**Spot welding robot with gun and hose package**

**Who and why**
- For car body plants that run their own lines and pay for every repair and stopped shift.
- A floor-standing six-axis robot arm, delivered with its welding gun, cables and hoses.

**Business**
- 400 a year.
- Works cost below $45,000, control cabinet excluded.

**Performance**
- Payload 80 kg at the tool face, gun included.
- Reach 2,230 mm from the base axis to the wrist centre.
- Speeds, axes 1 to 6: 170, 140, 160, 230, 230 and 350°/s.
- Base swing ±180°.
- Repeatability ±0.3 mm.
- Electrode force 2.5 kN, set spot by spot from the controller; opening 120 mm.

**Limits**
- At most 850 kg installed.
- Base with its connectors within 800 x 650 mm of floor.

**Upkeep**
- If control fails at full base speed, the swing must still end safely. The robot works again within a shift.
- Gun exchanged in 30 minutes, back in its old position.

**Must fit**
- Floor anchors: M20.
- Tool face: ISO 9409-1-125-6-M10.
- Electrode caps: 16 mm, ISO 5830.
- Cabinet: 200 V three-phase motor supply, 90 V brake supply.
- Welding timer: 500 V, 1 kHz.
- Cooling water: 12 l/min at up to 6 bar.

**Surroundings**
- Weld spatter, dust and splashing water: wrist IP67, the rest IP54.
- Robot safety to ISO 10218-1.

---

## What the weld line asks of the arm

1. **The level, stretched arm is the governing load.** I allow 85 kg for the gun as it works out, 35 for the wrist, 30 for the forearm, 10 for the conduit along it, 105 for the elbow with its motors and 110 for the lower arm. At joint 2 that is (120 x 1.91 + 40 x 1.37 + 105 x 0.9 + 110 x 0.44) x 9.81 = 4,190 N m. Pointing the gun forward adds 85 x 9.81 x 0.46 = 384 N m. Masses and centres are estimates until weighed.

2. **The runaway swing sets the stop.** About 930 kg m² with the gun hanging carries 4.1 kJ at 170°/s (2.97 rad/s), also an estimate. With the gun forward, 85 x (2.69² - 2.23²) = 192 kg m² more makes it 4.9 kJ. Joint 1's rotor and gears add about 0.8 kJ to either.

## Where the motors go

3. **Six joints in series, without balancer or parallel link.** A link would bring joint 3's motor down to the shoulder. That 29 kg motor costs joint 2 only 29 x 0.87 x 9.81 = 247 N m at the elbow. The link would add pivots to maintain.
   - Offsets of 320 and 225 mm and lengths of 870 and 1,015 mm give 320 + 870 + 1,040 = 2,230 mm.

4. **The wrist motors stand at the elbow.** At the wrist, 0.92 m further out, three motors of 9.6 kg would add 28.8 x 0.92 x 9.81 = 260 N m to joint 2, which has nothing to spare. Three shafts, one inside another, carry their drive forward.

5. **Two motor sizes serve seven drives.** Joints 1 to 3 share a 30 N m motor; joints 4 to 6 and the gun share an 8 N m one. This serves the cost aim and the plant's spares shelf.

6. **Preloaded cycloidal reducers carry the joints.** Their main bearings are also the joint bearings, which saves a separate bearing set; only joint 5's far cheek has one more bearing. Their moment ratings must be confirmed with the supplier.

| Axis | Holding need, N m | Rated / peak, N m | Motor speed, rpm |
|---|---|---|---|
| 1 | none; 930 kg m² to turn | 3,100 / 7,750 | 3,960 |
| 2 | 4,570 | 4,360 / 10,900 | 3,990 |
| 3 | 1,840 | 3,690 / 9,200 | 3,870 |
| 4 | about 410, with the hand | 600 / 1,500 | 3,800 |
| 5 | about 410, with the hand | 420 / 1,050 | 3,800 |
| 6 | about 85 | 245 / 610 | 3,750 |

The motors turn at 4,000 rpm at most. Joint 1 reaches full speed in 2.97 x 930 / 7,750 = 0.36 s at peak torque.

## Castings that carry it

7. **Iron below, aluminium above.** The base is cast iron; turret, lower arm, wrist body and tilting housing are ductile iron. The elbow housing and forearm are A356-T6, since their mass loads joints 2 and 3.
   - The lower arm is a box about 190 x 120 with walls near 11. Joint 2's peak gives 10.9 kN m / 314,000 mm³ = 35 MPa.
   - The forearm tube is 106 outside and 88 inside. Near the elbow it carries 1,150 N m / 61,400 mm³ = 19 MPa at rest. Joint 3's peak is five times its holding need and brings about 95 MPa, for which fatigue has to be worked out.
   - The elbow's neck is ribbed into its collar. I estimate 71 MPa there at joint 3's rated torque, still to be tested. Its peak makes that 71 x 9,200 / 3,690 = 177 MPa, over the 165 at which sand-cast A356-T6 may yield, so the neck must be thickened first.

8. **The floor limit sets the bolt spread.** Eight M20 stand up to 250 mm out both ways. With the arm over a corner, joint 2's peak torque pulls 10.9 kN m x 0.71 x (0.25 / 0.402 + 0.25 / 0.451) = 9.1 kN on the corner bolt. The shoulder's 320 mm offset and a crash stop add to this, by amounts still to be worked out.

## A full turn, and a stop after it

9. **The joint 1 stop moves.** A fixed block and a striker, each 36 wide at a radius of about 266, would cost some 15° of the turn. Instead, the striker pushes a dog 45 mm along a slot, so the stop comes at ±182°.

10. **A steel tube takes the crash.** A 6 mm rubber pad would need 4.1 kJ / 6 mm = 680 kN. A 36 x 3 tube should fold at about 93 kN over 54 mm and take 5 kJ. With rotor and gears counted, that is only just enough for the hanging gun and too little with the gun forward. The plant then renews a tube instead of a casting.

11. **Joint 2 has rubber buffers. Joint 3 has no fixed stop,** because one would cut its full turn. A tapped pad takes a stop block where a cell needs one. Joint 2's 6 mm pads suit a slow approach; a runaway at full speed would overload them. Blocks that crush must replace them, sized for the stretched arm at 140°/s with gravity and the motor still driving; the arm's lug and the turret's stops have to be worked out for the force, and the blocks' longer stroke may cost joint 2 some of its travel. Joint 3's pads on the lower arm, which a cell's stop block would meet, are as thin. At 160°/s (2.79 rad/s) wrist and gun alone bring 120 x 1.04² x 2.79² / 2 = 505 J, and 505 J / 6 mm = 84 kN would overload them. They need blocks that crush too; the arm's lug, the stop block and its two M12 have to be worked out for the force, with the gun forward, gravity and the motor still driving.

## The gun

12. **A scissor gun with a motor-driven ball screw.** Air would not set the force spot by spot as directly. A straight-acting gun needs less thrust, but its 570 mm drive would stand in line with the electrodes, among the work. Here the drive lies up by the wrist: 8.5 kN x 175 / 506 = 2.9 kN at the caps.

13. **Aged CuCr1Zr copper carries current and force.** The arms are water cooled, but all in copper they make the gun too heavy. Milled 7075 plates form most of the frame.

14. **No metal joins gun and flange.** A laminate disc, insulating bushes and ceramic washers part them. Six screws at 30 kN hold 180 kN x 0.15 x 62.5 mm = 1,690 N m by friction, against joint 6's 610.

15. **An adapter plate stays on the robot.** The gun lands under it on a round and a diamond dowel and hangs on four M10 driven from above. That brings it back to its old position.

## Cables and water

16. **The arm harness rises through joint 1.** A 40 mm trunk runs in guides of 62 bore. A coil in the base and the length above it share the turn over 1.33 m. Water and welding current have their own connections on the rear panel.

17. **The gun's conduit stays outside the forearm.** Only (88 - 40) / 2 = 24 mm is free around the shafts, and the conduit is 44. A spring in a guide tube takes back 335 mm of slack.

18. **Supply hoses have 9.5 mm bores.** 12 l/min runs at 2.8 m/s. I estimate a loss of 1.7 bar.

## How the pieces are made

- **Seven housings:** sand cast, then milled. Solid blocks would waste most of the metal, and 400 a year does not call for permanent moulds. Walls have draft, seats have machining stock, and large seats are jig ground.
- **Gears:** turned, cut and case hardened 16MnCr5, with ground bores. Shims set the bevel meshes.
- **Shafts, sleeves and pins:** turned; bearing seats on the drive shafts are ground.
- **Sheet covers, brackets and guide rail:** laser cut, bent where needed.
- **Gun plates and stops:** milled from plate or bar.
- **Bought:** motors, reducers, bearings, seals, transformer, ball screw cylinder, connectors, conduit fittings and electrode caps.

## Assembly and service

1. Fit the bottom cover, stop dog, cable tube, joint 1 reducer and centre gear to the base.
2. Lower the turret on guide studs. Its seat slides freely over the upper bearing.
3. Add the joint 2 reducer, lower arm and motor, then the elbow and its motor.
4. Fit the outer wrist shaft, forearm and wrist. Build the hand onto the wrist and shim its gears.
5. Add the rear wheels, motor plate and wrist motors. Leak test and grease each chamber but joint 1's, which is still open.
6. Lay the harness from above and click its contacts into the panel. Fit the joint 1 motor last, as it hides the trunk clamp's screws, then test and grease the chamber that it closes.
7. Master the axes, fit the adapter plate, hang the bench-built gun and add the conduit.

In service, motors unbolt from outside and grease chambers have plugs.

## Check against the brief

- **Payload 80 kg: missed.** The gun with adapter and bar comes to about 85 kg. It must lose at least 5 kg. Gun arms of aluminium, with copper kept round the electrode shanks, save 8.9 - 2.7 = 6.2 kg per dm³, so at least 5 / 6.2 = 0.81 dm³ must change; how far they then bend and heat, and how their joints with the copper carry the weld current, has to be worked out, and the gun weighed. Until then joint 5 isn't shown to hold it either, with 410 of its 420 N m used on estimated masses.
- **Reach: met,** 2,230 mm.
- **Speeds: met** for each axis run alone, by the motor speeds above. Joint 4's turn adds to the motors of 5 and 6, and joint 5's to that of 6, but by under 100 rpm, so all stay below 4,000.
- **Base swing: met,** ±180° before the stop at ±182°.
- **Repeatability: to be tested.** Gear flanks are not ground after hardening.
- **Electrode force: met,** 2.9 kN for 2.5. **Opening: met,** 75 + 24 x 506 / 175 = about 140 mm for 120.
- **Mass: met,** about 736 kg of 850, though 26 over my own budget of 710.
- **Floor space: met,** 687 x 560 mm of 800 x 650, over the battery box, with 113 mm left for the cabinet's plugs.
- **Crash stop and return within a shift: missed** with the gun forward or the motor still driving, as the tube's 5 kJ is then not enough. Otherwise to be tested. A thicker-walled tube must fold at (4.9 + 0.8) kJ / 54 mm + 7.75 kN m / 0.266 m = 135 kN or more, as the masses are estimates; dog, striker and base have to be worked out for that force, and the slot for the wider folds, which have only 6 mm below and beside the tube. The model below still has the 93 kN tube, the rubber pads of joints 2 and 3, all-copper gun arms, the elbow's thin neck and the base's openings; all five must change before release.
- **Gun exchange in 30 minutes: to be tested.**
- **Interfaces: met** for anchors, tool face, caps and supply voltages. Water flow: to be tested.
- **IP67: to be tested. IP54: missed** at the base: the trunk leaves (62 - 40) / 2 = 11 mm open round it, and the bottom cover has two 8 mm drain holes. A boot and drain valves must be added; the rest is to be tested.
- **ISO 10218-1: missed** until the stops of joints 1 and 2, and joint 3's where a cell fits one, hold at full speed with the arm stretched. The rest of it is to be tested.
- **Cost: not costed,** so $45,000 isn't shown; parts and labour have to be priced before release. Shared motors, sand castings and laser-cut sheet serve it.

Limits and open points:
- Joint 2 is 5% over its rating with the gun held forward at full reach, so no long dwell there. An 80 kg gun still needs 4,460 N m, so the arm must get lighter too, or the motor give 4,460 / (171 x 0.85) = 30.7 N m.
- The controller must keep the forearm off the turret and the front conduit holder off the forearm. The conduit limits wrist turns.
- Three harness loops bend at 50, 45 and 41 mm, where 64, 64 and 50 would be kinder. They must be laid wider, unless the cable and hose makers confirm these radii.
- The ball screw's anchor hangs on two bolts only 55 mm apart, which must stay tight. The couple alone puts 8.5 x 120 / 55 = 18.5 kN on each; their grip and the laminate have to be worked out for it.
- The first castings should be sectioned at their thick places.

design.py (build123d, millimetres) builds the pieces and their assembly, and ends with product, the parts list, where each made piece names the folder of its shop programs. Its other words: bodies: what moves as one, the first standing still; joins: how the copies of a body hold; joints: a tree, each at 0 in the pose drawn; stops: copies that meet at the end of a range; loops: pins that close a linkage; couples: gears, screws, belts and cables; springs: their two ends; order: each copy with the way it comes from, and how far; show: about six seconds of the product at work; stands: false if it is held, hung or bolted down; mounted: what a wall, door or bench holds; yearly: how many are made in a year; spec: the ratings, loads, sizes and flows of such a product; drives: what moves each axis; tools: tool points with their payload; harnesses: wires and cables with their ends, holds and runs, cut to length; tolerances: datums, sizes and fits that matter, by piece. Part 1 of 6:

FILE: design.py
"""Six-axis spot welding robot, 80 kg payload, 2,230 mm reach, with servo gun and dress pack."""

from collections import namedtuple
from functools import cache
from math import acos, atan2, copysign, cos, degrees, dist, hypot, pi, radians, sin, sqrt, tan

from build123d import *


# ---------------------------------------------------------------- axes and pose
SHOULDER_X, SHOULDER_Z = 320, 450
ARM_LENGTH, ELBOW_OFFSET, FOREARM_LENGTH, HAND_LENGTH = 870, 225, 1015, 175
ARM_LEAN, FOREARM_RISE, GUN_TURN = -24, 11.5, 55

FLOOR = Pos(0, 0, 0)
SHOULDER = Pos(SHOULDER_X, 0, SHOULDER_Z)
ARM = SHOULDER * Rot(0, ARM_LEAN, 0)
ELBOW = ARM * Pos(0, 0, ARM_LENGTH) * Rot(0, -ARM_LEAN - FOREARM_RISE, 0)
FOREARM = ELBOW * Pos(0, 0, ELBOW_OFFSET)
WRIST = FOREARM * Pos(FOREARM_LENGTH, 0, 0)
HAND = WRIST * Rot(0, FOREARM_RISE, 0)
GUN = HAND * Pos(0, 0, -HAND_LENGTH) * Rot(0, 0, GUN_TURN)

DRAFT, STOCK = 1.5, 3  # of the sand castings
PLAY = 0.04  # comes off small spigots and sliding shafts
TIGHT = 0.04  # goes on a shaft, bush or tube that is pressed in
LEAD_IN = 0.6
TAPER = 1 / 10  # of electrode seats, ISO 1089
DRILL_POINT = 140
PITCH = {3: 0.5, 4: 0.7, 5: 0.8, 6: 1, 8: 1.25, 10: 1.5, 12: 1.75, 16: 2, 20: 2.5}
WAYS = {"+X": (1, 0, 0), "-X": (-1, 0, 0), "+Y": (0, 1, 0), "-Y": (0, -1, 0), "+Z": (0, 0, 1), "-Z": (0, 0, -1)}
MIDDLE = (0, 0)

# Machined features. side: the way the face looks; level: its coordinate; points lie on the other two axes in x, y, z order.
Facing = namedtuple("Facing", "name side level shape height")
Pocket = namedtuple("Pocket", "name side level shape depth")
Seat = namedtuple("Seat", "name side level at d depth fit", defaults=[True])
Slit = namedtuple("Slit", "name side level shape width")
Taper = namedtuple("Taper", "name side level at d depth")
Bevel = namedtuple("Bevel", "name side level shape size")
Holes = namedtuple("Holes", "name side level points d depth thread sink ream point", defaults=[0, None, False, DRILL_POINT])


# ---------------------------------------------------------------- places and outlines
def spot(side, level, at=MIDDLE):
    u, v = at
    return Vector({"X": (level, u, v), "Y": (u, level, v), "Z": (u, v, level)}[side[-1]])


def on(side, level, at=MIDDLE, spin=0):
    """A place on a face, with z out of it."""
    return Plane(spot(side, level, at), WAYS["+Y" if side[1] == "X" else "+X"], WAYS[side]).location * Rot(0, 0, spin)


def polar(radius, angle, about=MIDDLE):
    return about[0] + radius * cos(radians(angle)), about[1] + radius * sin(radians(angle))


def bolt_circle(d, count, start=0, about=MIDDLE, group=(0,)):
    return [polar(d / 2, start + 360 * k / count + step, about) for k in range(count) for step in group]


def grid(us, vs):
    return [(u, v) for u in us for v in vs]


def corners(*points, r=0):
    """A polygon (u, v, radius) as a shape. A shape is the discs that a belt runs round anticlockwise; hollow ones have a negative radius."""
    if sum(a[0] * b[1] - a[1] * b[0] for a, b in zip(points, points[1:] + points[:1])) < 0:
        points = points[::-1]
    discs = []
    for before, here, after in zip(points[-1:] + points[:-1], points, points[1:] + points[:1]):
        radius = here[2] if len(here) > 2 else r
        a, b = ((Vector(p[:2]) - Vector(here[:2])).normalized() for p in (before, after))
        centre = Vector(here[:2]) + (a + b) * (radius / abs(a.cross(b).Z) if radius else 0)
        discs.append((centre.X, centre.Y, radius if b.cross(a).Z > 0 else -radius))
    return discs


def oblong(u0, u1, v0, v1, r=0):
    return corners((u0, v0), (u1, v0), (u1, v1), (u0, v1), r=r)


def disc(d, at=MIDDLE):
    return [(*at, d / 2)]


def grown(shape, by):
    return [(u, v, r + by) for u, v, r in shape]


def outline(axis, level, shape):
    """The sketch of a shape, square to an axis."""
    normals = [degrees(atan2(b[1] - a[1], b[0] - a[0]) - acos((a[2] - b[2]) / dist(a[:2], b[:2]))) for a, b in zip(shape, shape[1:] + shape[:1]) if a != b]
    with BuildSketch({"X": Plane.YZ.offset(level), "Y": Plane.XZ.offset(-level), "Z": Plane.XY.offset(level)}[axis[-1]]) as sketch:
        if len(shape) == 1:
            with Locations(shape[0][:2]):
                Circle(shape[0][2])
        else:
            edges = []
            for k, (u, v, r) in enumerate(shape):
                enter, leave, after = normals[k - 1], normals[k], shape[(k + 1) % len(shape)]
                turn = (leave - enter) % 360 - (360 if r < 0 else 0)
                if r:
                    edges.append(Edge.make_three_point_arc(*(polar(r, enter + turn * part, (u, v)) for part in (0, 0.5, 1))))
                edges.append(Edge.make_line(polar(r, leave, (u, v)), polar(after[2], leave, after[:2])))
            make_face(edges)
    return sketch.sketch


def chamfered(profile):
    """A turned profile (r, z, chamfer) as plain points."""
    points = []
    for before, here, after in zip(profile[-1:] + profile[:-1], profile, profile[1:] + profile[:1]):
        if len(here) == 2:
            points.append(here)
        else:
            points += [tuple(here[i] + (p[i] - here[i]) * here[2] / dist(p[:2], here[:2]) for i in (0, 1)) for p in (before, after)]
    return points


def half_section(profile):
    return outline("Y", 0, corners(*chamfered(profile)))


def ring(bore, d, z0, z1, edge=0):
    """The profile of a plain ring or rod."""
    return [(r, z, edge) if edge and r else (r, z) for r, z in ((bore / 2, z0), (d / 2, z0), (d / 2, z1), (bore / 2, z1))]


def slab(axis, shape, start, end):
    with BuildPart() as part:
        extrude(outline(axis, start, shape), end - start, dir=WAYS["+" + axis[-1]])
    return part.part


def lump(axis, shape, start, end, parting=None, edge=0, draft=DRAFT):
    """A drafted body that is fullest at the parting (its start, if none is given), with the far edges rounded."""
    parting = start if parting is None else parting
    with BuildPart() as part:
        loft([outline(axis, level, grown(shape, -abs(level - parting) * tan(radians(draft)))) for level in sorted({start, parting, end})], ruled=True)
        if edge:
            along = {"X": Axis.X, "Y": Axis.Y, "Z": Axis.Z}[axis]
            fillet([e for level in {start, end} - {parting} for e in part.edges().filter_by_position(along, level - 0.01, level + 0.01)], edge)
    return part.part


def wedge(axis, pull, start, end, half):
    """A band along an axis, between two faces that draw toward both sides of a parting through the origin."""
    fall = half * tan(radians(1.1))
    points = [(start + fall, -half), (start, 0), (start + fall, half), (end - fall, half), (end, 0), (end - fall, -half)]
    return slab(*set("XYZ") - {axis, pull}, corners(*(p if axis < pull else p[::-1] for p in points)), -130, 130)


def tap_drill(d):
    return round(d - PITCH[d] + 0.01, 1)


def hole_profile(holes):
    """One hole from its mouth down: counterbore, thread, drilled length and point."""
    r = (tap_drill(holes.d) if holes.thread else holes.d) / 2
    mouth, sunk = (holes.sink[0] / 2, holes.sink[1]) if holes.sink else (holes.d / 2, 0)
    points = [(0, 0), (mouth, 0)] + [(mouth, -sunk), (holes.d / 2, -sunk)] * bool(sunk)
    points += [(holes.d / 2, -holes.thread), (r, -holes.thread)] * bool(holes.thread)
    return points + [(r, -holes.depth), (0, -holes.depth - r / tan(radians(holes.point / 2)))]


def machine(features):
    """Cuts bevels, facings, slits, pockets, seats and holes from the part that is being built."""
    bores = []
    for cut in features:
        if isinstance(cut, Bevel):
            chamfer(edges().filter_by_position(Axis.Z, cut.level - 0.01, cut.level + 0.01), cut.size)
            continue
        if isinstance(cut, (Facing, Slit, Pocket)):
            extrude(outline(cut.side, cut.level, cut.shape), -cut.depth if isinstance(cut, Pocket) else cut[-1], dir=WAYS[cut.side], mode=Mode.SUBTRACT)
            continue
        if isinstance(cut, Seat):
            mouth = [(cut.d / 2 + LEAD_IN, 0), (cut.d / 2, -LEAD_IN)] if cut.fit else [(cut.d / 2, 0)]
            tool, points = turned([(0, 0), *mouth, (cut.d / 2, -cut.depth), (0, -cut.depth)]), [cut.at]
        elif isinstance(cut, Taper):
            tool, points = turned([(0, 0), (cut.d / 2, 0), ((cut.d - TAPER * cut.depth) / 2, -cut.depth), (0, -cut.depth)]), [cut.at]
        else:
            tool, points = turned(hole_profile(cut)), cut.points
        bores += [on(cut.side, cut.level, at) * tool for at in points]
    if bores:
        add(bores, mode=Mode.SUBTRACT)


def turned(profile, features=()):
    with BuildPart() as part:
        revolve(half_section(profile), Axis.Z)
        machine(features)
    return part.part


def machined(blank, features):
    with BuildPart() as part:
        add(blank)
        machine(features)
    return part.part


def plate(shape, thickness, features=()):
    with BuildPart() as part:
        extrude(outline("Z", 0, shape), thickness, dir=WAYS["+Z"])
        machine(features)
    return part.part


# ---------------------------------------------------------------- servo motors
Motor = namedtuple("Motor", "square diagonal flange body length spigot shaft shaft_length key circle screw rotor head")
MAIN_MOTOR = Motor(174, 178, 18, 207, 250, 114.3, 32, 58, 10, 200, 12, 96, 88)
WRIST_MOTOR = Motor(130, 130, 12, 138, 177, 110, 19, 40, 6, 145, 8, 66, 80)
MOTOR_SHOULDER = 5
POWER_SOCKET_BACK, POWER_SOCKET_OUT, ENCODER_SOCKET_BACK, ENCODER_SOCKET_OUT = 28, 8, 12, 14


def spigot_radius(d):
    """The radius of a spigot, with PLAY off its diameter."""
    return (d - PLAY) / 2


def motor_screws(motor, at=MIDDLE):
    return bolt_circle(motor.circle, 4, 45, at)


# ---------------------------------------------------------------- cycloidal reducers
Reducer = namedtuple("Reducer", "d flange spigot spigot_length case_end carrier output case_screws case_screw sunk output_screws output_screw ratio")
THREE_FOURS = (-30, -10, 10, 30)
J1_REDUCER = Reducer(440, 34, 380, 10, 66, 330, 78, [polar(208, a) for a in (*range(45, 226, 15), 303, 318)], 16, 0, bolt_circle(270, 3, 0, group=THREE_FOURS), 16, 34.6)
J2_REDUCER = Reducer(325, 24, 280, 20, 56, 250, 92, bolt_circle(300, 8, 0, group=(0, -11.25, -22.5)), 12, 0, bolt_circle(200, 3, 0, group=THREE_FOURS), 16, 171)  # frame size 500
J3_REDUCER = Reducer(295, 24, 250, 20, 56, 220, 92, bolt_circle(274, 24), 10, 0, bolt_circle(176, 3, 0, group=THREE_FOURS), 12, 145)  # frame size 380
J4_REDUCER = Reducer(180, 37, 150, 12, 37, 148, 43, bolt_circle(165, 12, 15), 6, 6.2, bolt_circle(128, 4, 0, group=(-24, 0, 24)), 8, 66)
J5_REDUCER = Reducer(160, 22, 122, 10, 22, 100, -18, bolt_circle(146, 8, 22.5, group=(-9, 9)), 6, 6.2, [polar(40, a) for a in range(-135, 136, 45)], 10, 66)
J6_REDUCER = Reducer(160, 22, 70, 6, 22, 110, 38, bolt_circle(146, 12, 15), 6, 6.2, bolt_circle(98, 4, 0, group=(-15, 15)), 8, 41)

# ---------------------------------------------------------------- gears
Gear = namedtuple("Gear", "module teeth start end")
Mitre = namedtuple("Mitre", "module teeth face front back hub nose bore backlash")
J1_PINION, J1_WHEEL = Gear(2, 27, 0, 24), Gear(2, 109, 0, 20)
WRIST_PINION, ROLL_WHEEL, J6_WHEEL = Gear(2, 44, 0, 10), Gear(2, 66, 0, 10), Gear(2, 46, 0, 10)
SIDE_PINION, FLANGE_WHEEL = Gear(1.5, 48, 99, 108), Gear(1.5, 72, 0, 9)
SHIM_T, NECK_BEARING_Z = 0.46, 50  # shims are picked from 0.3 to 0.76 thick to set the mitres' mesh
LARGE_MITRE, SMALL_MITRE = Mitre(2.5, 22, 9, 23.4, NECK_BEARING_Z - SHIM_T, 40, 31, 25, 0.06), Mitre(2.5, 14, 6, 15.4, 28, 22, 14.6, 12, 0.1)
BACKLASH = 0.1


def centres(a, b):
    return a.module * (a.teeth + b.teeth) / 2


def tip(gear):
    return gear.module * (gear.teeth / 2 + 1)


# ---------------------------------------------------------------- base
BASE_HALF, BASE_FOOT, BASE_CEILING, BASE_RIM, SKIRT_Z = 280, 24, 154, 192, 262
BASE_TOP = SKIRT_Z - J1_REDUCER.output
PANEL_X, PANEL_Z, PANEL_HALF, THROAT_HALF = -326, 86, 218, 168
PANEL_SCREWS = grid(range(-200, 201, 100), (-67, 67))
# Through a hand hole at the front and the panel's window, the fitter lays the trunk's coil in sight
HATCH_X, HATCH_Z = 232, 78
HATCH_SCREWS = grid((-76, 76), (HATCH_Z - 30, HATCH_Z + 30))
LEVELLING_HOLES = grid((-130, 130), (-248, 248))
BASE_FIXTURE = Holes("fixture threads", "-Z", BASE_CEILING, bolt_circle(200, 4, 45), 10, 42, 14)
# A cover on six bosses shuts the foot from below, and carries the coil of the trunk on a glide liner
BOTTOM_Z, BOTTOM_SCREWS = 12, [polar(204, a) for a in (-120, -80, -40, 40, 80, 120)]
# J1's grease leaves by a well between the cable tube's flange and the reducer, and a gallery to a plug at the front
DRAIN_WELL_X, DRAIN_X = 63, 204
BASE_DRAIN = Holes("grease drain", "+X", DRAIN_X, [(0, 168)], 16, DRAIN_X - DRAIN_WELL_X + 3, 20, point=118)
# J1's hard stop: the turret's striker pushes a dog along a slot, until a steel tube in the dog's end meets the slot's end, 2 degrees past the full turn.
# The tube folds at about 93 kN over 54 mm, and so takes 5 kJ; the stretched arm brings 4.1 kJ at full speed. It is renewed after a crash
DOG_X, DOG_TRAVEL, DOG_HALF, DOG_FOOT_HALF, DOG_BODY_HALF, TOOTH_HALF, DOG_FLOOR, DOG_PAD, DOG_TOP = -266, 45, 45, 33, 23, 18, 162, 183, 228
CRUSH_D, CRUSH_WALL, CRUSH_LENGTH, CRUSH_SEAT, CRUSH_Z, ABUTMENT_Z = 36, 3, 90, 10, 186, 208
DOG_SLOT_HALF = DOG_TRAVEL + DOG_HALF + CRUSH_LENGTH - CRUSH_SEAT
KEEPER_X, KEEPER_HALF, KEEPER_SCREWS_Y = 45, 145, range(-125, 126, 50)
KEEPER_SCREWS = grid((DOG_X - KEEPER_X, DOG_X + KEEPER_X), KEEPER_SCREWS_Y)


def round_dog(half_x, half_y, r):
    return oblong(DOG_X - half_x, DOG_X + half_x, -half_y, half_y, r)


def panel_box(rear, front, wall=0):
    """In plan, the box flares from the cone to the panel's width."""
    side = [(rear, PANEL_HALF - wall, 16), (-212 - wall / 2, PANEL_HALF - wall, 20), (-162 - wall / 2, THROAT_HALF - wall, 10), (front, THROAT_HALF - wall, 16)]
    return corners(*side, *((x, -y, r) for x, y, r in side[::-1]))


CABLE_TUBE_D, CABLE_TUBE_SCREWS = 80, bolt_circle(102, 4, 45)
FLOOR_BOLTS = Holes("floor bolt holes for M20", "+Z", BASE_FOOT + 1, grid((250,), (-195, 195)) + grid((-250, -195, 195), (-250, 250)), 24, 27, sink=(42, 3))
BASE_CUTS = [
    Facing("sole", "-Z", 0, oblong(-400, 350, -350, 350), STOCK),
    BASE_FIXTURE,
    Holes("levelling threads", "-Z", 0, LEVELLING_HOLES, 10, 32, 28),
    Holes("bottom cover threads", "-Z", BOTTOM_Z, BOTTOM_SCREWS, 6, 18, 14),
    Seat("reducer seat", "+Z", BASE_RIM, MIDDLE, J1_REDUCER.carrier, BASE_RIM - BASE_TOP),
    Seat("cable tube seat", "+Z", BASE_TOP, MIDDLE, CABLE_TUBE_D, 31),
    Holes("reducer threads", "+Z", BASE_TOP, J1_REDUCER.output_screws, 16, 38, 35),
    Holes("cable tube threads", "+Z", BASE_TOP, CABLE_TUBE_SCREWS, 6, 16, 12),
    Holes("grease well", "+Z", BASE_TOP, [(DRAIN_WELL_X, 0)], 10, 16),
    Pocket("stop pad", "+Z", DOG_PAD + STOCK, round_dog(66, KEEPER_HALF + 13, 10), STOCK),
    Pocket("dog slot", "+Z", ABUTMENT_Z, round_dog(DOG_FOOT_HALF + 0.2, DOG_SLOT_HALF, 10), ABUTMENT_Z - DOG_FLOOR),
    Holes("keeper threads", "+Z", DOG_PAD, KEEPER_SCREWS, 10, 24, 20),
    FLOOR_BOLTS,
    Facing("panel face", "-X", PANEL_X, oblong(-240, 240, -60, 240), 10),
    Pocket("panel window", "-X", PANEL_X, oblong(-190, 190, PANEL_Z - 58, PANEL_Z + 58, 12), 20),
    Holes("panel threads", "-X", PANEL_X, [(u, PANEL_Z + v) for u, v in PANEL_SCREWS], 6, 24, 20),
    Pocket("hatch face", "+X", HATCH_X + 10, oblong(-102, 102, HATCH_Z - 51, HATCH_Z + 68, 10), 10),
    Pocket("hand hole", "+X", HATCH_X, oblong(-66, 66, HATCH_Z - 36, HATCH_Z + 36, 14), 14),
    Holes("hatch threads", "+X", HATCH_X, HATCH_SCREWS, 6, 16, 12),
]

# ---------------------------------------------------------------- shoulder and elbow: both stack alike along y
MOTOR_Y, RING_Y, CASE_Y, ARM_Y, ARM_BACK = 6, 40, 76, 115, 235
OUTPUT_Y, ARM_PARTING, HUB_FLOOR, HUB_BACK = CASE_Y + J2_REDUCER.output, 175, 158, 192
INPUT_SEAL, OUTLET_X = (48, 70, 10), 97


def joint_cuts(reducer, at):
    """Seats of a main motor and its reducer on the two sides of a ring."""
    return [
        Seat("reducer face", "+Y", CASE_Y + STOCK + 1, at, reducer.d + 3, STOCK + 1, False),
        Seat("reducer seat", "+Y", CASE_Y, at, reducer.spigot, reducer.spigot_length + 1),
        Holes("reducer threads", "+Y", CASE_Y, [(at[0] + u, at[1] + v) for u, v in reducer.case_screws], reducer.case_screw, 37, 30),
        Seat("motor face", "-Y", MOTOR_Y - STOCK - 1, at, 232, STOCK + 1, False),
        Seat("motor seat", "-Y", MOTOR_Y, at, MAIN_MOTOR.spigot, 6),
        Seat("seal seat", "-Y", MOTOR_Y + 6, at, INPUT_SEAL[1], 12),
        Seat("input gear way", "-Y", MOTOR_Y + 18, at, 58, 19, False),
        Holes("motor threads", "-Y", MOTOR_Y, motor_screws(MAIN_MOTOR, at), 12, 27, 21),
        Holes("grease outlet", "-Y", MOTOR_Y, [(at[0] + OUTLET_X, at[1])], 10, 52, 14),
    ]


# ---------------------------------------------------------------- turret
J2_AT = (SHOULDER_X, SHOULDER_Z)
SKIRT_D, SKIRT_TOP, DRUM_TOP, DECK_Z, CHAMBER_TOP = 480, 290, 374, 395, 362
J1_MOTOR_AT = (0, -centres(J1_PINION, J1_WHEEL))
UPRIGHT = [(86, 280, 6), (286, 270, 6), (298, 274, -4), (*J2_AT, 168), (146, 515, -12), (108, 495, 12), (84, 414, -10), (82, 401, 3)]
HOOD = [(128, 290, 20), (300, 310, 42), (*J2_AT, 137)]
HOOD_ROOM = [(176, 340, 18), (200, 312, 16), (298, 318, 32), (*J2_AT, 126)]
HOOD_RECESS = [(184, 341, 12), (205, 321, 12), (256, 320, 12), (198, 386, 10)]
HOOD_MOUTH = corners((-45, 600), (-55, 470), (-112, 330), (-140, 330), (-140, 600))
HOOD_SCALLOP = corners((395, -130), (405, -40, 40), (455, 22, 20), (520, 30), (520, -130))
TURRET_BOLTS = Holes("reducer bolt holes", "+Z", SKIRT_TOP + 12, J1_REDUCER.case_screws, 17.5, 42, sink=(27, 19))
JACKING_HOLES, EYEBOLT_HOLES = [polar(208, a) for a in (30, 238)], grid((124,), (424, 482))
COVER_FOOT = grid((-60, 60), (80,))
LOOP_X, LOOP_Z = -27, 284
LOOP_FOOT = grid((LOOP_X,), (208, 228))
# Under the turret's nose, a striker drives J1's dog, and a block takes J2's forward buffer on its slanted end at 156 degrees
STOP_BLOCK_X, STOP_BLOCK_Y, STOP_BLOCK_Z, STOP_BLOCK_T = 226, 78, (230, 266), 36
STOP_BLOCK_SCREWS = grid((240, 264), (STOP_BLOCK_Y,))
STRIKER_X, STRIKER_ROWS = (228, 272), (239, 261)
STRIKER_SCREWS, STRIKER_DOWELS = grid(STRIKER_ROWS, (-38, 38)), grid(STRIKER_ROWS, (0,))
# The centre gear's upper bearing is pressed on the gear, and floats in the turret: its seat is the middle of H7, with end room over the ring
CENTRE_SEAT_D, CENTRE_SEAT_DEPTH = 125 + PLAY / 2, 15.5
TURRET_PLUGS = Holes("grease ports", "+Z", DECK_Z, grid((-72, 72), (15,)), 10, 42, 14)
TURRET_CUTS = [
    Facing("underside", "-Z", SKIRT_Z, oblong(-300, 400, -300, 300), 12),
    Holes("jacking threads", "-Z", SKIRT_Z, JACKING_HOLES, 10, 37, 33),
    Pocket("stop block seat", "-Z", SKIRT_Z, oblong(STOP_BLOCK_X, 310, STOP_BLOCK_Y - 28, STOP_BLOCK_Y + 36, 10), STOP_BLOCK_Z[1] - SKIRT_Z),
    Holes("stop block threads", "-Z", STOP_BLOCK_Z[1], STOP_BLOCK_SCREWS, 12, 23, 19.5),
    Holes("striker threads", "-Z", SKIRT_Z, STRIKER_SCREWS, 12, 24, 21),
    Holes("striker dowel holes", "-Z", SKIRT_Z, STRIKER_DOWELS, 16, 17, ream=True),
    Seat("reducer seat", "-Z", SKIRT_Z, MIDDLE, J1_REDUCER.spigot, 12),
    Seat("bearing seat", "-Z", CHAMBER_TOP, MIDDLE, CENTRE_SEAT_D, CENTRE_SEAT_DEPTH),
    Seat("bearing relief", "-Z", CHAMBER_TOP + CENTRE_SEAT_DEPTH, MIDDLE, 116, 1.5, False),
    Pocket("deck", "+Z", DECK_Z + 10, corners((-112, -244), (112, -244), (112, -150), (100, -130), (100, 18), (81, 31), (81, 88), (112, 102), (112, 134), (-112, 134), r=10), 10),
    Seat("tube seal seat", "+Z", DECK_Z, MIDDLE, 100, 10),
    Seat("tube way", "+Z", DECK_Z - 10, MIDDLE, 88, 7, False),
    Seat("motor seat", "+Z", DECK_Z, J1_MOTOR_AT, MAIN_MOTOR.spigot, 6),
    Seat("pinion seal seat", "+Z", DECK_Z - 6, J1_MOTOR_AT, 80, 12),
    Seat("pinion way", "+Z", DECK_Z - 18, J1_MOTOR_AT, 68, 22, False),
    Holes("motor threads", "+Z", DECK_Z, motor_screws(MAIN_MOTOR, J1_MOTOR_AT), 12, 27, 21),
    Holes("cover threads", "+Z", DECK_Z, COVER_FOOT, 8, 20, 16),
    Pocket("loop bracket pad", "+Z", LOOP_Z + 5, oblong(LOOP_X - 12, LOOP_X + 12, 196, 260, 8), 5),
    Holes("loop bracket threads", "+Z", LOOP_Z, LOOP_FOOT, 8, 16, 12),
    TURRET_BOLTS,
    TURRET_PLUGS,
    Holes("eyebolt threads", "+Y", CASE_Y + STOCK, EYEBOLT_HOLES, 10, 47, 43),
    *joint_cuts(J2_REDUCER, J2_AT),
]


def parted_disc(d, at=MIDDLE, across="v"):
    """A round outline that runs straight on to the parting at y = RING_Y, so that it draws."""
    reach = d / 2 - 20 + 1.5
    ears = [(at[0] + s * reach, RING_Y, 20) if across == "v" else (RING_Y, at[1] + s * reach, 20) for s in (1, -1)]
    return [(*at, d / 2), ears[0], (*at, d / 2), ears[1]]


def roofed(top, bottom, low=-300, high=300):
    """Seen across the parting: a band whose two faces draw toward either side of it."""
    fall = [(y, abs(y - RING_Y) * tan(radians(1.1))) for y in (low, RING_Y, high)]
    return [(y, top - f) for y, f in fall] + [(y, bottom + f) for y, f in fall[::-1]]


def joint_room(reducer, at):
    """The cast grease room behind a main reducer."""
    return [lump("Y", disc(reducer.spigot - 2 * STOCK, at), CASE_Y + STOCK, CASE_Y - reducer.spigot_length + 2, edge=3, draft=3),
            lump("Y", disc(160, at), CASE_Y, RING_Y + 1, edge=6, draft=12)]


@cache
def turret_room():
    with BuildPart() as room:
        revolve(half_section([(0, SKIRT_Z - 14), (186, SKIRT_Z - 14), (186, SKIRT_Z + 9), (178, SKIRT_Z + 9), (168, 296), (120, CHAMBER_TOP), (0, CHAMBER_TOP)]), Axis.Z)
        add(lump("Y", oblong(-78, 78, 296, CHAMBER_TOP - 0.5, 14), -60, -212, edge=8))
    return room.part


@cache
def turret_skin():
    with BuildPart() as skin:
        add(slab("Z", parted_disc(SKIRT_D), SKIRT_Z - STOCK, SKIRT_TOP + 5))
        add(slab("X", corners(*roofed(SKIRT_TOP, SKIRT_Z - 20)), -260, 260), mode=Mode.INTERSECT)
        loft([outline("Z", z, parted_disc(d)) for z, d in ((280, 392), (DRUM_TOP - 8, 282))], ruled=True)
        loft([outline("Z", z, parted_disc(d)) for z, d in ((DRUM_TOP - 8, 282), (DRUM_TOP + 4, 200))], ruled=True)
        add(lump("Y", oblong(-96, 96, 272, DECK_Z + 9, 14), -228, 104, RING_Y, 6, 1.2))
        add(lump("Y", UPRIGHT, RING_Y, CASE_Y + STOCK))
        add(lump("Y", corners((205, SKIRT_Z - 4), (282, SKIRT_Z - 4), (282, 291), (205, 304), r=6), -56, 98, RING_Y, 3))
        add(lump("Y", oblong(SHOULDER_X - 34, SHOULDER_X + 2, SHOULDER_Z + 158, SHOULDER_Z + 172, 3), RING_Y, CASE_Y - 4))
        with BuildPart(mode=Mode.ADD):
            add(lump("Y", HOOD, RING_Y, -112, draft=2))
            add(lump("Y", HOOD_ROOM, -113, MOTOR_Y - STOCK, edge=3, draft=3), mode=Mode.SUBTRACT)
            add(lump("Y", HOOD_RECESS, MOTOR_Y - STOCK - 1, RING_Y - 10, edge=4, draft=5), mode=Mode.SUBTRACT)
            add([slab("X", HOOD_MOUTH, 80, 500), slab("Z", HOOD_SCALLOP, 250, 600) - slab("Y", disc(238, J2_AT), MOTOR_Y - STOCK, 60)], mode=Mode.SUBTRACT)
        add(joint_room(J2_REDUCER, J2_AT), mode=Mode.SUBTRACT)
    return skin.part


def make_turret():
    return machined(turret_skin() - turret_room(), TURRET_CUTS)


@cache
def base_skin():
    with BuildPart() as skin:
        add(lump("Z", corners((-BASE_HALF, -BASE_HALF, 28), (BASE_HALF, -BASE_HALF), (BASE_HALF, BASE_HALF), (-BASE_HALF, BASE_HALF, 28), r=60), -STOCK, BASE_FOOT, edge=5))
        revolve(outline("Y", 0, corners((0, 0), (250, 0), (250, BASE_FOOT), (229, BASE_FOOT, 14), (194, 174, 10), (179, 174, 4), (177, BASE_RIM, 4), (0, BASE_RIM))), Axis.Z)
        add(lump("Z", panel_box(PANEL_X - 5.5, -60), -STOCK, 168, edge=8, draft=1.2))
        add(lump("Z", round_dog(58, KEEPER_HALF + 5, 10), BASE_CEILING - 4, DOG_PAD + STOCK, edge=2))
        add(lump("Z", round_dog(42, DOG_SLOT_HALF + 20, 10), BASE_CEILING - 4, DOG_PAD - 2, edge=2))
        add([lump("Z", oblong(DOG_X - 46, DOG_X + 46, *sorted((s * (DOG_SLOT_HALF - 5), s * (PANEL_HALF - 8))), 10), BASE_CEILING - 4, ABUTMENT_Z, edge=3) for s in (-1, 1)])
        add(lump("Z", round_dog(DOG_FOOT_HALF - 1, DOG_SLOT_HALF - 2, 8), ABUTMENT_Z + 1, DOG_FLOOR + STOCK, edge=3, draft=2), mode=Mode.SUBTRACT)
        add(lump("Z", oblong(150, HATCH_X + 10, -94, 94, 8), -STOCK, HATCH_Z + 56, edge=3))
        add(lump("Z", oblong(170, DRAIN_X + 1, -18, 18, 6), 120, BASE_TOP, edge=3))
        rib = loft([outline("X", x, corners((-10, 10), (10, 10), (6, top, 4), (-6, top, 4))) for x, top in ((195, 150), (340, BASE_FOOT + 4))], mode=Mode.PRIVATE)
        add([Rot(0, 0, a) * rib for a in (45, -45)])
    return skin.part


@cache
def base_room():
    with BuildPart() as room:
        add(lump("Z", disc(444), -50, BASE_CEILING, -STOCK, 12, 13))
        add(lump("Z", panel_box(PANEL_X + 12, -80, 11), -50, BASE_CEILING + 1, -STOCK, 8, 2))
        add(lump("Z", round_dog(52, PANEL_HALF, 10), BASE_CEILING + 2, DOG_FLOOR - 14, edge=3), mode=Mode.SUBTRACT)
        add(lump("X", oblong(-70, 70, HATCH_Z - 40, HATCH_Z + 40, 16), 150, HATCH_X - 12, edge=2))
        boss = lump("Z", oblong(192, 240, -14, 14, 10), BOTTOM_Z, BASE_CEILING - 20, draft=2)
        add([Rot(0, 0, degrees(atan2(y, x))) * boss for x, y in BOTTOM_SCREWS], mode=Mode.SUBTRACT)
    return room.part


def make_base():
    return machined(base_skin() - base_room(), [*BASE_CUTS, BASE_DRAIN])


# ---------------------------------------------------------------- lower arm
J3_AT = (0, ARM_LENGTH)
ARM_OUTLINE = [(*MIDDLE, 166), (182, 140, -60), (212, 770, -80), (*J3_AT, 151), (-119, 692, -60), (-158, 205, -90)]
ARM_ROOM = corners((-56, 178), (111, 150), (120, 735), (-48, 706), r=16)
ARM_WINDOWS = [oblong(5, 65, z - 45, z + 45, 29) for z in (250, 450, 650)]
J2_STOP, J2_STOP_Y = corners((58, 170), (100, 152), (104, 218), (70, 224), r=7), 66
J3_STOP, J3_STOP_Y = corners((-60, 644), (8, 644), (12, 703), (-46, 703), r=7), 82
J2_PADS, J3_PADS = (("-X", 66, 194), ("+X", 99, 186)), (("-X", -48, 674), ("+X", 6, 674))
ARM_BOSSES = [(-45, 404), (-10, 441), (-10, 487), (-45, 524)]
LIMIT_DOG_SCREWS, ZERO_MARK_X = [(-52, 182), (-28, 186)], -18
ARM_COVER_SCREWS = grid((-32, 100), (400, 600))
ARM_CLAMPS_AT = [(35, 350), (35, 550)]
CLAMP_SPAN = 52
J2_BOLTS = Holes("shoulder bolt holes", "+Y", HUB_BACK + 1, J2_REDUCER.output_screws, 17.5, 28, sink=(27, 3))
J3_BOLTS = Holes("elbow bolt holes", "+Y", HUB_BACK + 1, [(u, ARM_LENGTH + v) for u, v in J3_REDUCER.output_screws], 13.5, 28, sink=(21, 3))
ARM_PLUGS = Holes("grease ports", "+Y", HUB_BACK, [MIDDLE, J3_AT], 10, 28, 12)
ARM_CUTS = [
    Seat("shoulder seat", "-Y", HUB_FLOOR, MIDDLE, J2_REDUCER.carrier, OUTPUT_Y - HUB_FLOOR),
    Seat("elbow seat", "-Y", HUB_FLOOR, J3_AT, J3_REDUCER.carrier, OUTPUT_Y - HUB_FLOOR),
    Holes("equipment threads", "-Y", ARM_Y - 2, ARM_BOSSES, 6, 20, 17),
    Holes("limit dog threads", "-Y", ARM_Y - 1, LIMIT_DOG_SCREWS, 10, 22, 18),
    J2_BOLTS,
    J3_BOLTS,
    ARM_PLUGS,
    Pocket("cover pad", "+Y", ARM_BACK + 1 + STOCK, oblong(-50, 118, 319, 621, 10), STOCK),
    Holes("cover and clamp threads", "+Y", ARM_BACK + 1, ARM_COVER_SCREWS + [(x + s * CLAMP_SPAN / 2, z) for x, z in ARM_CLAMPS_AT for s in (-1, 1)], 6, 19, 16),
    *[Pocket("buffer seat", "-Y", y - 1, oblong(*sorted((x, x + 24 * WAYS[side][0])), z - 34, z + 34, 8), 29) for y, pads in ((J2_STOP_Y, J2_PADS), (J3_STOP_Y, J3_PADS)) for side, x, z in pads],
]


@cache
def arm_skin():
    with BuildPart() as skin:
        add(lump("Y", ARM_OUTLINE, ARM_Y, ARM_BACK, ARM_PARTING, 10))
        add(lump("Y", corners((110, 30), (160, 40), (164, 122), (110, 150), r=14), ARM_Y + 10, ARM_PARTING + 20, ARM_PARTING, 7))
        add([lump("Y", J2_STOP, ARM_Y + 12, J2_STOP_Y, edge=3), lump("Y", J3_STOP, ARM_PARTING - 10, J3_STOP_Y, edge=3)])
        add([lump("Y", disc(26, at), ARM_Y + 3, ARM_Y - 2, draft=25) for at in ARM_BOSSES])
        add(lump("Y", [(*at, 17) for at in LIMIT_DOG_SCREWS], ARM_Y + 3, ARM_Y - 1, draft=25))
        add(lump("Y", oblong(-44, 112, 325, 615, 12), ARM_BACK - 3, ARM_BACK + 1 + STOCK, draft=10))
        for at, reducer in ((MIDDLE, J2_REDUCER), (J3_AT, J3_REDUCER)):
            add(lump("Y", disc(reducer.spigot + 14, at), ARM_Y - 1, HUB_FLOOR, edge=6, draft=3), mode=Mode.SUBTRACT)
            add(lump("Y", disc(reducer.carrier - 2 * STOCK, at), HUB_FLOOR - 1, OUTPUT_Y - STOCK, edge=3, draft=5), mode=Mode.SUBTRACT)
            add(lump("Y", disc(110, at), OUTPUT_Y - STOCK - 1, OUTPUT_Y + 6, edge=4, draft=10), mode=Mode.SUBTRACT)
            add(lump("Y", disc(reducer.spigot + 14, at), ARM_BACK + 1, HUB_BACK, edge=10, draft=8), mode=Mode.SUBTRACT)
    return skin.part


@cache
def arm_room():
    with BuildPart() as room:
        add(lump("Y", ARM_ROOM, ARM_Y + 11, ARM_BACK - 11, ARM_PARTING, 8))
        add([lump("Y", window, ARM_BACK - 20, ARM_BACK + 40, draft=3) for window in ARM_WINDOWS])
    return room.part


def make_lower_arm():
    return machined(arm_skin() - arm_room(), ARM_CUTS)


# ---------------------------------------------------------------- elbow housing and motor plate
J4_AT = (0, ELBOW_OFFSET)
PLATE_X, CASE_X, CHAMBER_X, WAIST_X, COLLAR_X, FOREARM_X = 140, 158, 198, 208, 250, 272
WRIST_MOTOR_ANGLES = (221, 139, 58)  # J4, J5 and J6, from +y round the forearm
WRIST_MOTORS_AT = [polar(centres(WRIST_PINION, wheel), a, J4_AT) for wheel, a in zip((ROLL_WHEEL, ROLL_WHEEL, J6_WHEEL), WRIST_MOTOR_ANGLES)]
SIDE_Y, RAIL_Z = -148, 368.5
GEAR_CASE = corners((SIDE_Y - STOCK, 93, 14), (RING_Y, 88, 0), (CASE_Y, 150, 8), (CASE_Y + 1, 190, 8), (112, 240, 10), (112, 364, 14), (RING_Y, 366, 0), (SIDE_Y - STOCK, 361, 14))
MOTOR_PLATE = corners((SIDE_Y, 88), (-16, 88), (-4, 136), (30, 152), (CASE_Y, 180), (CASE_Y, 232), (112, 238), (112, 366), (SIDE_Y, 363), r=10)
GEAR_ROOM = [(*WRIST_MOTORS_AT[0], 51), (-12, 136, -14), (*J4_AT, 71), (88, 250, -12), (*WRIST_MOTORS_AT[2], 51), (-18, 318, -14), (*WRIST_MOTORS_AT[1], 51), (-98, ELBOW_OFFSET, -20)]
PLATE_SCREWS = [(-136, ELBOW_OFFSET), (-140, 116), (-140, 334), (-18, 334), (-13, 138), (64, 182), (88, 246)]
PLATE_DOWELS = [(-112, ELBOW_OFFSET), (-18, 353)]
FOREARM_SCREWS, FOREARM_DOWELS = bolt_circle(198, 12, 15), bolt_circle(198, 2, 90)
NECK_GUSSET = [(RING_Y, 231, 261, 42), (8, 232, 260, 44), (-84, 236, 257, 150)]  # y, back, front and foot of the rib from the web into the collar
NECK_POCKET = [(174, -8, 12), (205, 88, 18), (207, 116, 18), (166, 78, 12)]  # cores out the neck on its neutral axis
RAIL_SCREWS = grid((184, 260), (-28, 28))
STRAP_SCREWS, SOCKET_PLATE_SCREWS = [(170, 212), (170, 238)], [(197, 106), (197, 124)]
ELBOW_PLUGS = Holes("grease ports", "-Y", SIDE_Y, [(184, 153), (184, 303)], 12, 22, 18, (24, 1.5))
ROLL_GROOVE = Seat("circlip groove", "-X", 214.85, J4_AT, 65, 2.15, False)  # DIN 472 62: shuts the J4 shaft's bearing in
ELBOW_CUTS = [
    *joint_cuts(J3_REDUCER, MIDDLE),
    # J3's full turn passes the buffers on the lower arm; a cell that limits the range screws its stop block to this pad
    Pocket("stop block pad", "+Y", CASE_Y + STOCK + 1, oblong(202, 260, 4, 72, 10), STOCK + 4),
    Holes("stop block threads", "+Y", CASE_Y - 3, [(220, 22), (242, 54)], 12, 30, 25),
    Facing("gear case side", "-Y", SIDE_Y, oblong(100, 260, 40, 420), STOCK + 1),
    Holes("bracket threads", "-Y", SIDE_Y, STRAP_SCREWS + SOCKET_PLATE_SCREWS, 6, 14, 11),
    ELBOW_PLUGS,
    Facing("forearm face", "+X", FOREARM_X, oblong(-170, 170, 60, 430), 8),
    Seat("seal seat", "+X", 242, J4_AT, 56, 9),
    Holes("forearm threads", "+X", FOREARM_X, [(u, ELBOW_OFFSET + v) for u, v in FOREARM_SCREWS], 10, 33, 29),
    Holes("forearm dowel holes", "+X", FOREARM_X, [(u, ELBOW_OFFSET + v) for u, v in FOREARM_DOWELS], 8, 13, ream=True),
    Pocket("motor plate face", "-X", CASE_X - 9, corners((200, 450), (-200, 450), (-200, 40), (-22, 40), (-1, 133, 2), (33, 150), (80, 178, 2), (200, 178), r=41), 9),
    Seat("bearing seat", "-X", CHAMBER_X, J4_AT, 62, 31),
    Seat("shaft way", "-X", CHAMBER_X + 31, J4_AT, 53, 6, False),
    Holes("motor plate threads", "-X", CASE_X, PLATE_SCREWS, 6, 20, 16),
    Holes("motor plate dowel holes", "-X", CASE_X, PLATE_DOWELS, 8, 13, ream=True),
    Facing("rail pads", "+Z", RAIL_Z, oblong(110, 330, -100, 100), 8),
    Holes("rail threads", "+Z", RAIL_Z, RAIL_SCREWS, 8, 15.5, 13),
]


def drawn_band(shape, x0, x1):
    """A length of the elbow housing along x, with both end faces drawn toward the parting."""
    return slab("X", shape, x0 - 1, x1 + 1) & slab("Z", corners(*[(x, y) for y, x in roofed(x1, x0, -200, 200)]), 0, 400)


@cache
def elbow_skin():
    with BuildPart() as skin:
        add(lump("Y", [(*MIDDLE, 153), (200, 60, 68), (246, 160, 20), (176, 160, 20), (130, 112, -14)], RING_Y, CASE_Y + STOCK))
        add(lump("Y", corners((-94, -94), (100, -94), (262, 40, 50), (262, 150), (160, 150), (150, 94), (-94, 94), r=16), RING_Y, MOTOR_Y - STOCK, edge=4, draft=3))
        add(drawn_band(GEAR_CASE, CASE_X - 7, WAIST_X + 2))
        add(lump("Y", oblong(188, 240, 184, 268, 20), SIDE_Y - STOCK - 1, SIDE_Y + 7, edge=3, draft=20), mode=Mode.SUBTRACT)  # waist between the grease plugs' bosses
        add(lump("Y", oblong(ZERO_MARK_X - 19, ZERO_MARK_X + 19, -163, -144, 3), RING_Y, CASE_Y))
        add(slab("X", parted_disc(176, J4_AT, "u"), CHAMBER_X, COLLAR_X + 6))
        add(drawn_band(parted_disc(225, J4_AT, "u"), COLLAR_X - 2, FOREARM_X + 6))
        pad = corners((-40, 325), (-40, RAIL_Z + STOCK, 4), (RING_Y, RAIL_Z + STOCK + 2), (RING_Y + 8, 325))
        add([drawn_band(pad, 168, 200), drawn_band(pad, COLLAR_X - 3, FOREARM_X + 5)])
        loft([outline("Y", y, oblong(back, front, foot, 200, 8)) for y, back, front, foot in NECK_GUSSET], ruled=True)
        add([*joint_room(J3_REDUCER, MIDDLE), lump("Y", NECK_POCKET, CASE_Y + STOCK + 1, RING_Y + 10, edge=8, draft=6)], mode=Mode.SUBTRACT)
    return skin.part


@cache
def elbow_room():
    with BuildPart() as room:
        add(lump("X", grown(GEAR_ROOM, 1), CASE_X - 12, CHAMBER_X, edge=2))
        add(slab("X", disc(46, J4_AT), CHAMBER_X - 1, 250))
        add(lump("X", disc(146, J4_AT), FOREARM_X + 12, 214, edge=6, draft=2) - lump("X", disc(86, J4_AT), 213, 242, edge=4, draft=4))
    return room.part


def make_elbow_housing():
    return machined(elbow_skin() - elbow_room(), [*ELBOW_CUTS, ROLL_GROOVE])


PLATE_T = CASE_X - PLATE_X
PLATE_BOLTS = Holes("screw holes", "-Z", 0, PLATE_SCREWS, 6.6, PLATE_T + 1, sink=(11, 7))
MOTOR_PLATE_CUTS = [
    Seat("bearing seat", "+Z", PLATE_T, J4_AT, 28, 13.5),
    Holes("dowel holes", "+Z", PLATE_T, PLATE_DOWELS, 8, 11, ream=True),
    *[Seat("motor seat", "-Z", 0, at, WRIST_MOTOR.spigot, 5) for at in WRIST_MOTORS_AT],
    *[Seat("pinion way", "-Z", 5, at, 96, PLATE_T - 4, False) for at in WRIST_MOTORS_AT],
    Holes("motor threads", "-Z", 0, [p for at in WRIST_MOTORS_AT for p in motor_screws(WRIST_MOTOR, at)], 8, PLATE_T + 6, PLATE_T + 3),
    PLATE_BOLTS,
]


def make_motor_plate():
    return plate(MOTOR_PLATE, PLATE_T, MOTOR_PLATE_CUTS)


# ---------------------------------------------------------------- forearm, along x from the elbow
FLANGE_X, J4_X = 295, 783
FOREARM_SKIN = [(FOREARM_X - 6, 0), (FOREARM_X - 6, 112), (FLANGE_X, 112, 3), (FLANGE_X + 4, 84, 5), (362, 53, 110), (712, 53, 50), (762, 90, 22), (J4_X + 6, 90), (J4_X + 6, 0)]
FOREARM_ROOM = [(FOREARM_X - 60, 0), (FOREARM_X - 58, 70), (300, 70, 20), (358, 44, 80), (690, 44, 8), (700, 20, 4), (728, 20, 4), (730, 46, 6), (762, 71, 8), (J4_X + 58, 71), (J4_X + 60, 0)]
FOREARM_PADS, PAD_TOP = (433, 602), 65
FOREARM_BOLTS = Holes("bolt holes", "+X", FLANGE_X + 5, FOREARM_SCREWS, 11, 30, sink=(18, 6))
FOREARM_PLUGS = Holes("grease port", "-Y", -80, [(736, 0)], 10, 42, 26, (17, 16))
FOREARM_OUTLET = FOREARM_PLUGS._replace(name="grease outlet", side="+Y", level=-FOREARM_PLUGS.level)
FOREARM_CUTS = [
    Facing("elbow face", "-X", FOREARM_X, disc(330), 7),
    Holes("dowel holes", "-X", FOREARM_X, FOREARM_DOWELS, 8, 11, ream=True),
    Facing("reducer face", "+X", J4_X, disc(290), 6),
    Seat("reducer seat", "+X", J4_X, MIDDLE, J4_REDUCER.spigot, 14),
    Seat("seal seat", "+X", 731, MIDDLE, 56, 12),
    Seat("shaft way", "+X", 719, MIDDLE, 47, 24, False),
    Holes("reducer threads", "+X", J4_X, J4_REDUCER.case_screws, 6, 16, 13),
    FOREARM_BOLTS,
    Facing("equipment pads", "+Z", PAD_TOP, oblong(380, 660, -60, 60), STOCK + 1),
    Holes("equipment threads", "+Z", PAD_TOP, grid(FOREARM_PADS, (0,)), 8, 16, 12),
    FOREARM_PLUGS,
    FOREARM_OUTLET,
]


@cache
def forearm_skin():
    with BuildPart() as skin:
        revolve(outline("Y", 0, corners(*FOREARM_SKIN)), Axis.X)
        add(wedge("X", "Y", FOREARM_X - 5, J4_X + 5, 120), mode=Mode.INTERSECT)
        for x in FOREARM_PADS:
            add(lump("Y", corners((x - 21, 40), (x + 21, 40), (x + 16, PAD_TOP + STOCK), (x - 16, PAD_TOP + STOCK), r=5), -16, 16, 0, 3, 3))
            add(lump("Y", corners((x + 14, -46), (x + 56, -46), (x + 50, -56), (x + 20, -56), r=3), -12, 12, 0, 1.5, 3))
    return skin.part


@cache
def forearm_room():
    with BuildPart() as room:
        revolve(outline("Y", 0, corners(*FOREARM_ROOM)), Axis.X)
    return room.part

def make_forearm():
    return machined(forearm_skin() - forearm_room(), FOREARM_CUTS)


# ---------------------------------------------------------------- wrist body, about the wrist centre
WRIST_X = J4_X + J4_REDUCER.output - FOREARM_LENGTH
HUB_D, HUB_HALF, J5_Y, J5_PILOT, J5_DOWEL = 100, 44, -62, 62, [polar(40, 22.5)]
# Both cartridges of J6's mitres are screwed down by a flange on a shim
SLEEVE_D, SLEEVE_FLANGE_D, SLEEVE_FLANGE_T, SLEEVE_CIRCLE, CROSS_SEAT, SIDE_SEAT = 42, 59.5, 4, 51, 37, 88
CROSS_SCREWS, SIDE_SCREWS = [polar(SLEEVE_CIRCLE / 2, 45 * k + 22.5) for k in range(-3, 3)], bolt_circle(SLEEVE_CIRCLE, 4, 45)
WRIST_SKIN = [(WRIST_X - 5, 0), (WRIST_X - 5, 80), (-163, 80, 5), (-159, 50, 4), (-135, 41, 40), (-95, 39, 200), (-20, 41.5), (-20, 0)]
WRIST_BOLTS = Holes("bolt holes", "+X", -158, J4_REDUCER.output_screws, 9, 33, sink=(14, 6))
CROSS_BORE = Seat("cross cartridge seat", "+Y", CROSS_SEAT, MIDDLE, SLEEVE_D, 19)
WRIST_OUTLET = Holes("grease outlet", "+X", HUB_D / 2, [MIDDLE], 8, 22, 12, (14, 1.5))  # J5's grease goes in at the round cover, and through reducer and mitres to here
WRIST_CUTS = [
    Facing("reducer face", "-X", WRIST_X, disc(270), 6),
    Seat("cartridge collar seat", "-X", WRIST_X, MIDDLE, 72, 4),
    Seat("cartridge seat", "-X", WRIST_X + 4, MIDDLE, 62, 46),
    Facing("J5 reducer face", "-Y", -HUB_HALF, disc(130), 6),
    Seat("mitre way", "-Y", -HUB_HALF, MIDDLE, J5_PILOT, 30),
    Holes("J5 reducer threads", "-Y", -HUB_HALF, J5_REDUCER.output_screws, J5_REDUCER.output_screw, 20, 17),
    Holes("J5 reducer dowel hole", "-Y", -HUB_HALF, J5_DOWEL, 8, 12, ream=True),
    Facing("far face", "+Y", HUB_HALF, disc(130), 6),
    Seat("cross flange seat", "+Y", HUB_HALF, MIDDLE, SLEEVE_FLANGE_D + 1.5, HUB_HALF - CROSS_SEAT, False),
    CROSS_BORE,
    Holes("cross cartridge threads", "+Y", CROSS_SEAT, CROSS_SCREWS, 4, 11.5, 9.5),
    WRIST_BOLTS,
    WRIST_OUTLET,
]


@cache
def wrist_skin():
    with BuildPart() as skin:
        extrude(outline("Y", 0, disc(HUB_D)), HUB_HALF + 5, both=True)
        add(wedge("Y", "Z", -HUB_HALF - 4, HUB_HALF + 4, 60), mode=Mode.INTERSECT)
        revolve(outline("Z", 0, corners(*WRIST_SKIN)), Axis.X)
        add(wedge("X", "Z", WRIST_X - 4, HUB_D, 90), mode=Mode.INTERSECT)
    return skin.part


@cache
def wrist_room():
    with BuildPart() as room:
        revolve(outline("Z", 0, corners((WRIST_X - 41, 0), (WRIST_X - 40, 28), (-146, 28, 4), (-141, 32, 4), (32, 32, 20), (33, 0))), Axis.X)
        revolve(outline("Z", 0, corners((0, -81), (27, -80), (27, -10), (17, 10), (17, 80), (0, 81))), Axis.Y)
    return room.part


def make_wrist_body():
    return machined(wrist_skin() - wrist_room(), WRIST_CUTS)


# ---------------------------------------------------------------- tilting housing
SIDE_SHAFT_AT = (0, centres(SIDE_PINION, FLANGE_WHEEL))
FORK_HALF, FORK_BEARING_Y, GEAR_COVER_Y, FOOT_Z, J6_Z = 46, 55, 118, -110, -120
FOOT_HALF, FOOT_NEAR, FOOT_FAR, SADDLE_Z, WHEEL_ROOM = 64, -80, 134, -53, 13
GEAR_COVER_SCREWS = bolt_circle(76, 6)
FOOT_SCREWS, FOOT_DOWELS = grid((-54, 54), (-70, 72)) + grid((-39, 39), (121,)), grid((-34, 34), (-69,))  # the screws stand clear of the J6 reducer
FORK_BORE = Seat("bearing and seal seat", "+Y", FORK_BEARING_Y + 13, MIDDLE, 62, FORK_BEARING_Y + 15 - FORK_HALF)  # open, to be bored in line with the reducer seat
HAND_CUTS = [
    Facing("foot", "-Z", FOOT_Z, oblong(-130, 130, -140, 200), 6),
    Seat("wheel room", "-Z", FOOT_Z, MIDDLE, 2 * tip(FLANGE_WHEEL) + 3, WHEEL_ROOM, False),
    Seat("pinion room", "-Z", FOOT_Z, SIDE_SHAFT_AT, 2 * tip(SIDE_PINION) + 3, WHEEL_ROOM, False),
    Seat("side flange seat", "-Z", FOOT_Z + WHEEL_ROOM, SIDE_SHAFT_AT, SLEEVE_FLANGE_D + 1.5, -FOOT_Z - WHEEL_ROOM - SIDE_SEAT, False),
    Seat("side cartridge seat", "-Z", -SIDE_SEAT, SIDE_SHAFT_AT, SLEEVE_D, 67),
    Holes("side cartridge threads", "-Z", -SIDE_SEAT, [(u, SIDE_SHAFT_AT[1] + v) for u, v in SIDE_SCREWS], 4, 12, 9.5),
    Holes("foot threads", "-Z", FOOT_Z, FOOT_SCREWS, 8, 14.5, 12.2),
    Holes("foot dowel holes", "-Z", FOOT_Z, FOOT_DOWELS, 6, 11, ream=True),
    Seat("reducer face", "-Y", J5_Y - 20, MIDDLE, 164, 20, False),
    Seat("reducer seat", "-Y", J5_Y, MIDDLE, J5_REDUCER.spigot, -HUB_HALF - J5_Y),
    Holes("reducer threads", "-Y", J5_Y, J5_REDUCER.case_screws, 6, 21, 18.5),
    Seat("cover face", "+Y", GEAR_COVER_Y + 4, MIDDLE, 96, 4, False),
    Seat("mitre room", "+Y", GEAR_COVER_Y, MIDDLE, 67, GEAR_COVER_Y - FORK_BEARING_Y - 13, False),
    FORK_BORE,
    Holes("cover threads", "+Y", GEAR_COVER_Y, GEAR_COVER_SCREWS, 4, 14, 11.5),
]


@cache
def hand_skin():
    """A saddle fills the fork up to the wrist body's swing, and backs both cheeks."""
    sole = [(-FOOT_HALF, FOOT_Z - STOCK, 0), (0, FOOT_Z - STOCK - 1.5, 0), (FOOT_HALF, FOOT_Z - STOCK, 0)]
    side = [(FOOT_HALF, FOOT_NEAR, 10), (FOOT_HALF, 84, 30), (50, FOOT_FAR, 14)]
    with BuildPart() as skin:
        add(slab("Y", corners(*sole, (FOOT_HALF, -97, 5), (0, SADDLE_Z, 20), (-FOOT_HALF, -97, 5)), -90, 140))
        add(slab("Z", corners((0, FOOT_NEAR - 1.5), *side, (0, FOOT_FAR + 1.5), *((-x, y, r) for x, y, r in side[::-1])), -120, 0), mode=Mode.INTERSECT)
        add(slab("Y", [(0, 0, 81), (-78, -66, -18), (-61, -102, 0), (61, -102, 0), (78, -66, -18)], -80, 0) & wedge("Y", "X", J5_Y - 6, -FORK_HALF, 90))
        add(slab("Y", [(0, 0, 45), (-47, -100, 0), (47, -100, 0)], 0, 130) & wedge("Y", "X", FORK_HALF, GEAR_COVER_Y + 3.5, 90))
    return skin.part


def make_tilting_housing():
    return machined(hand_skin(), HAND_CUTS)
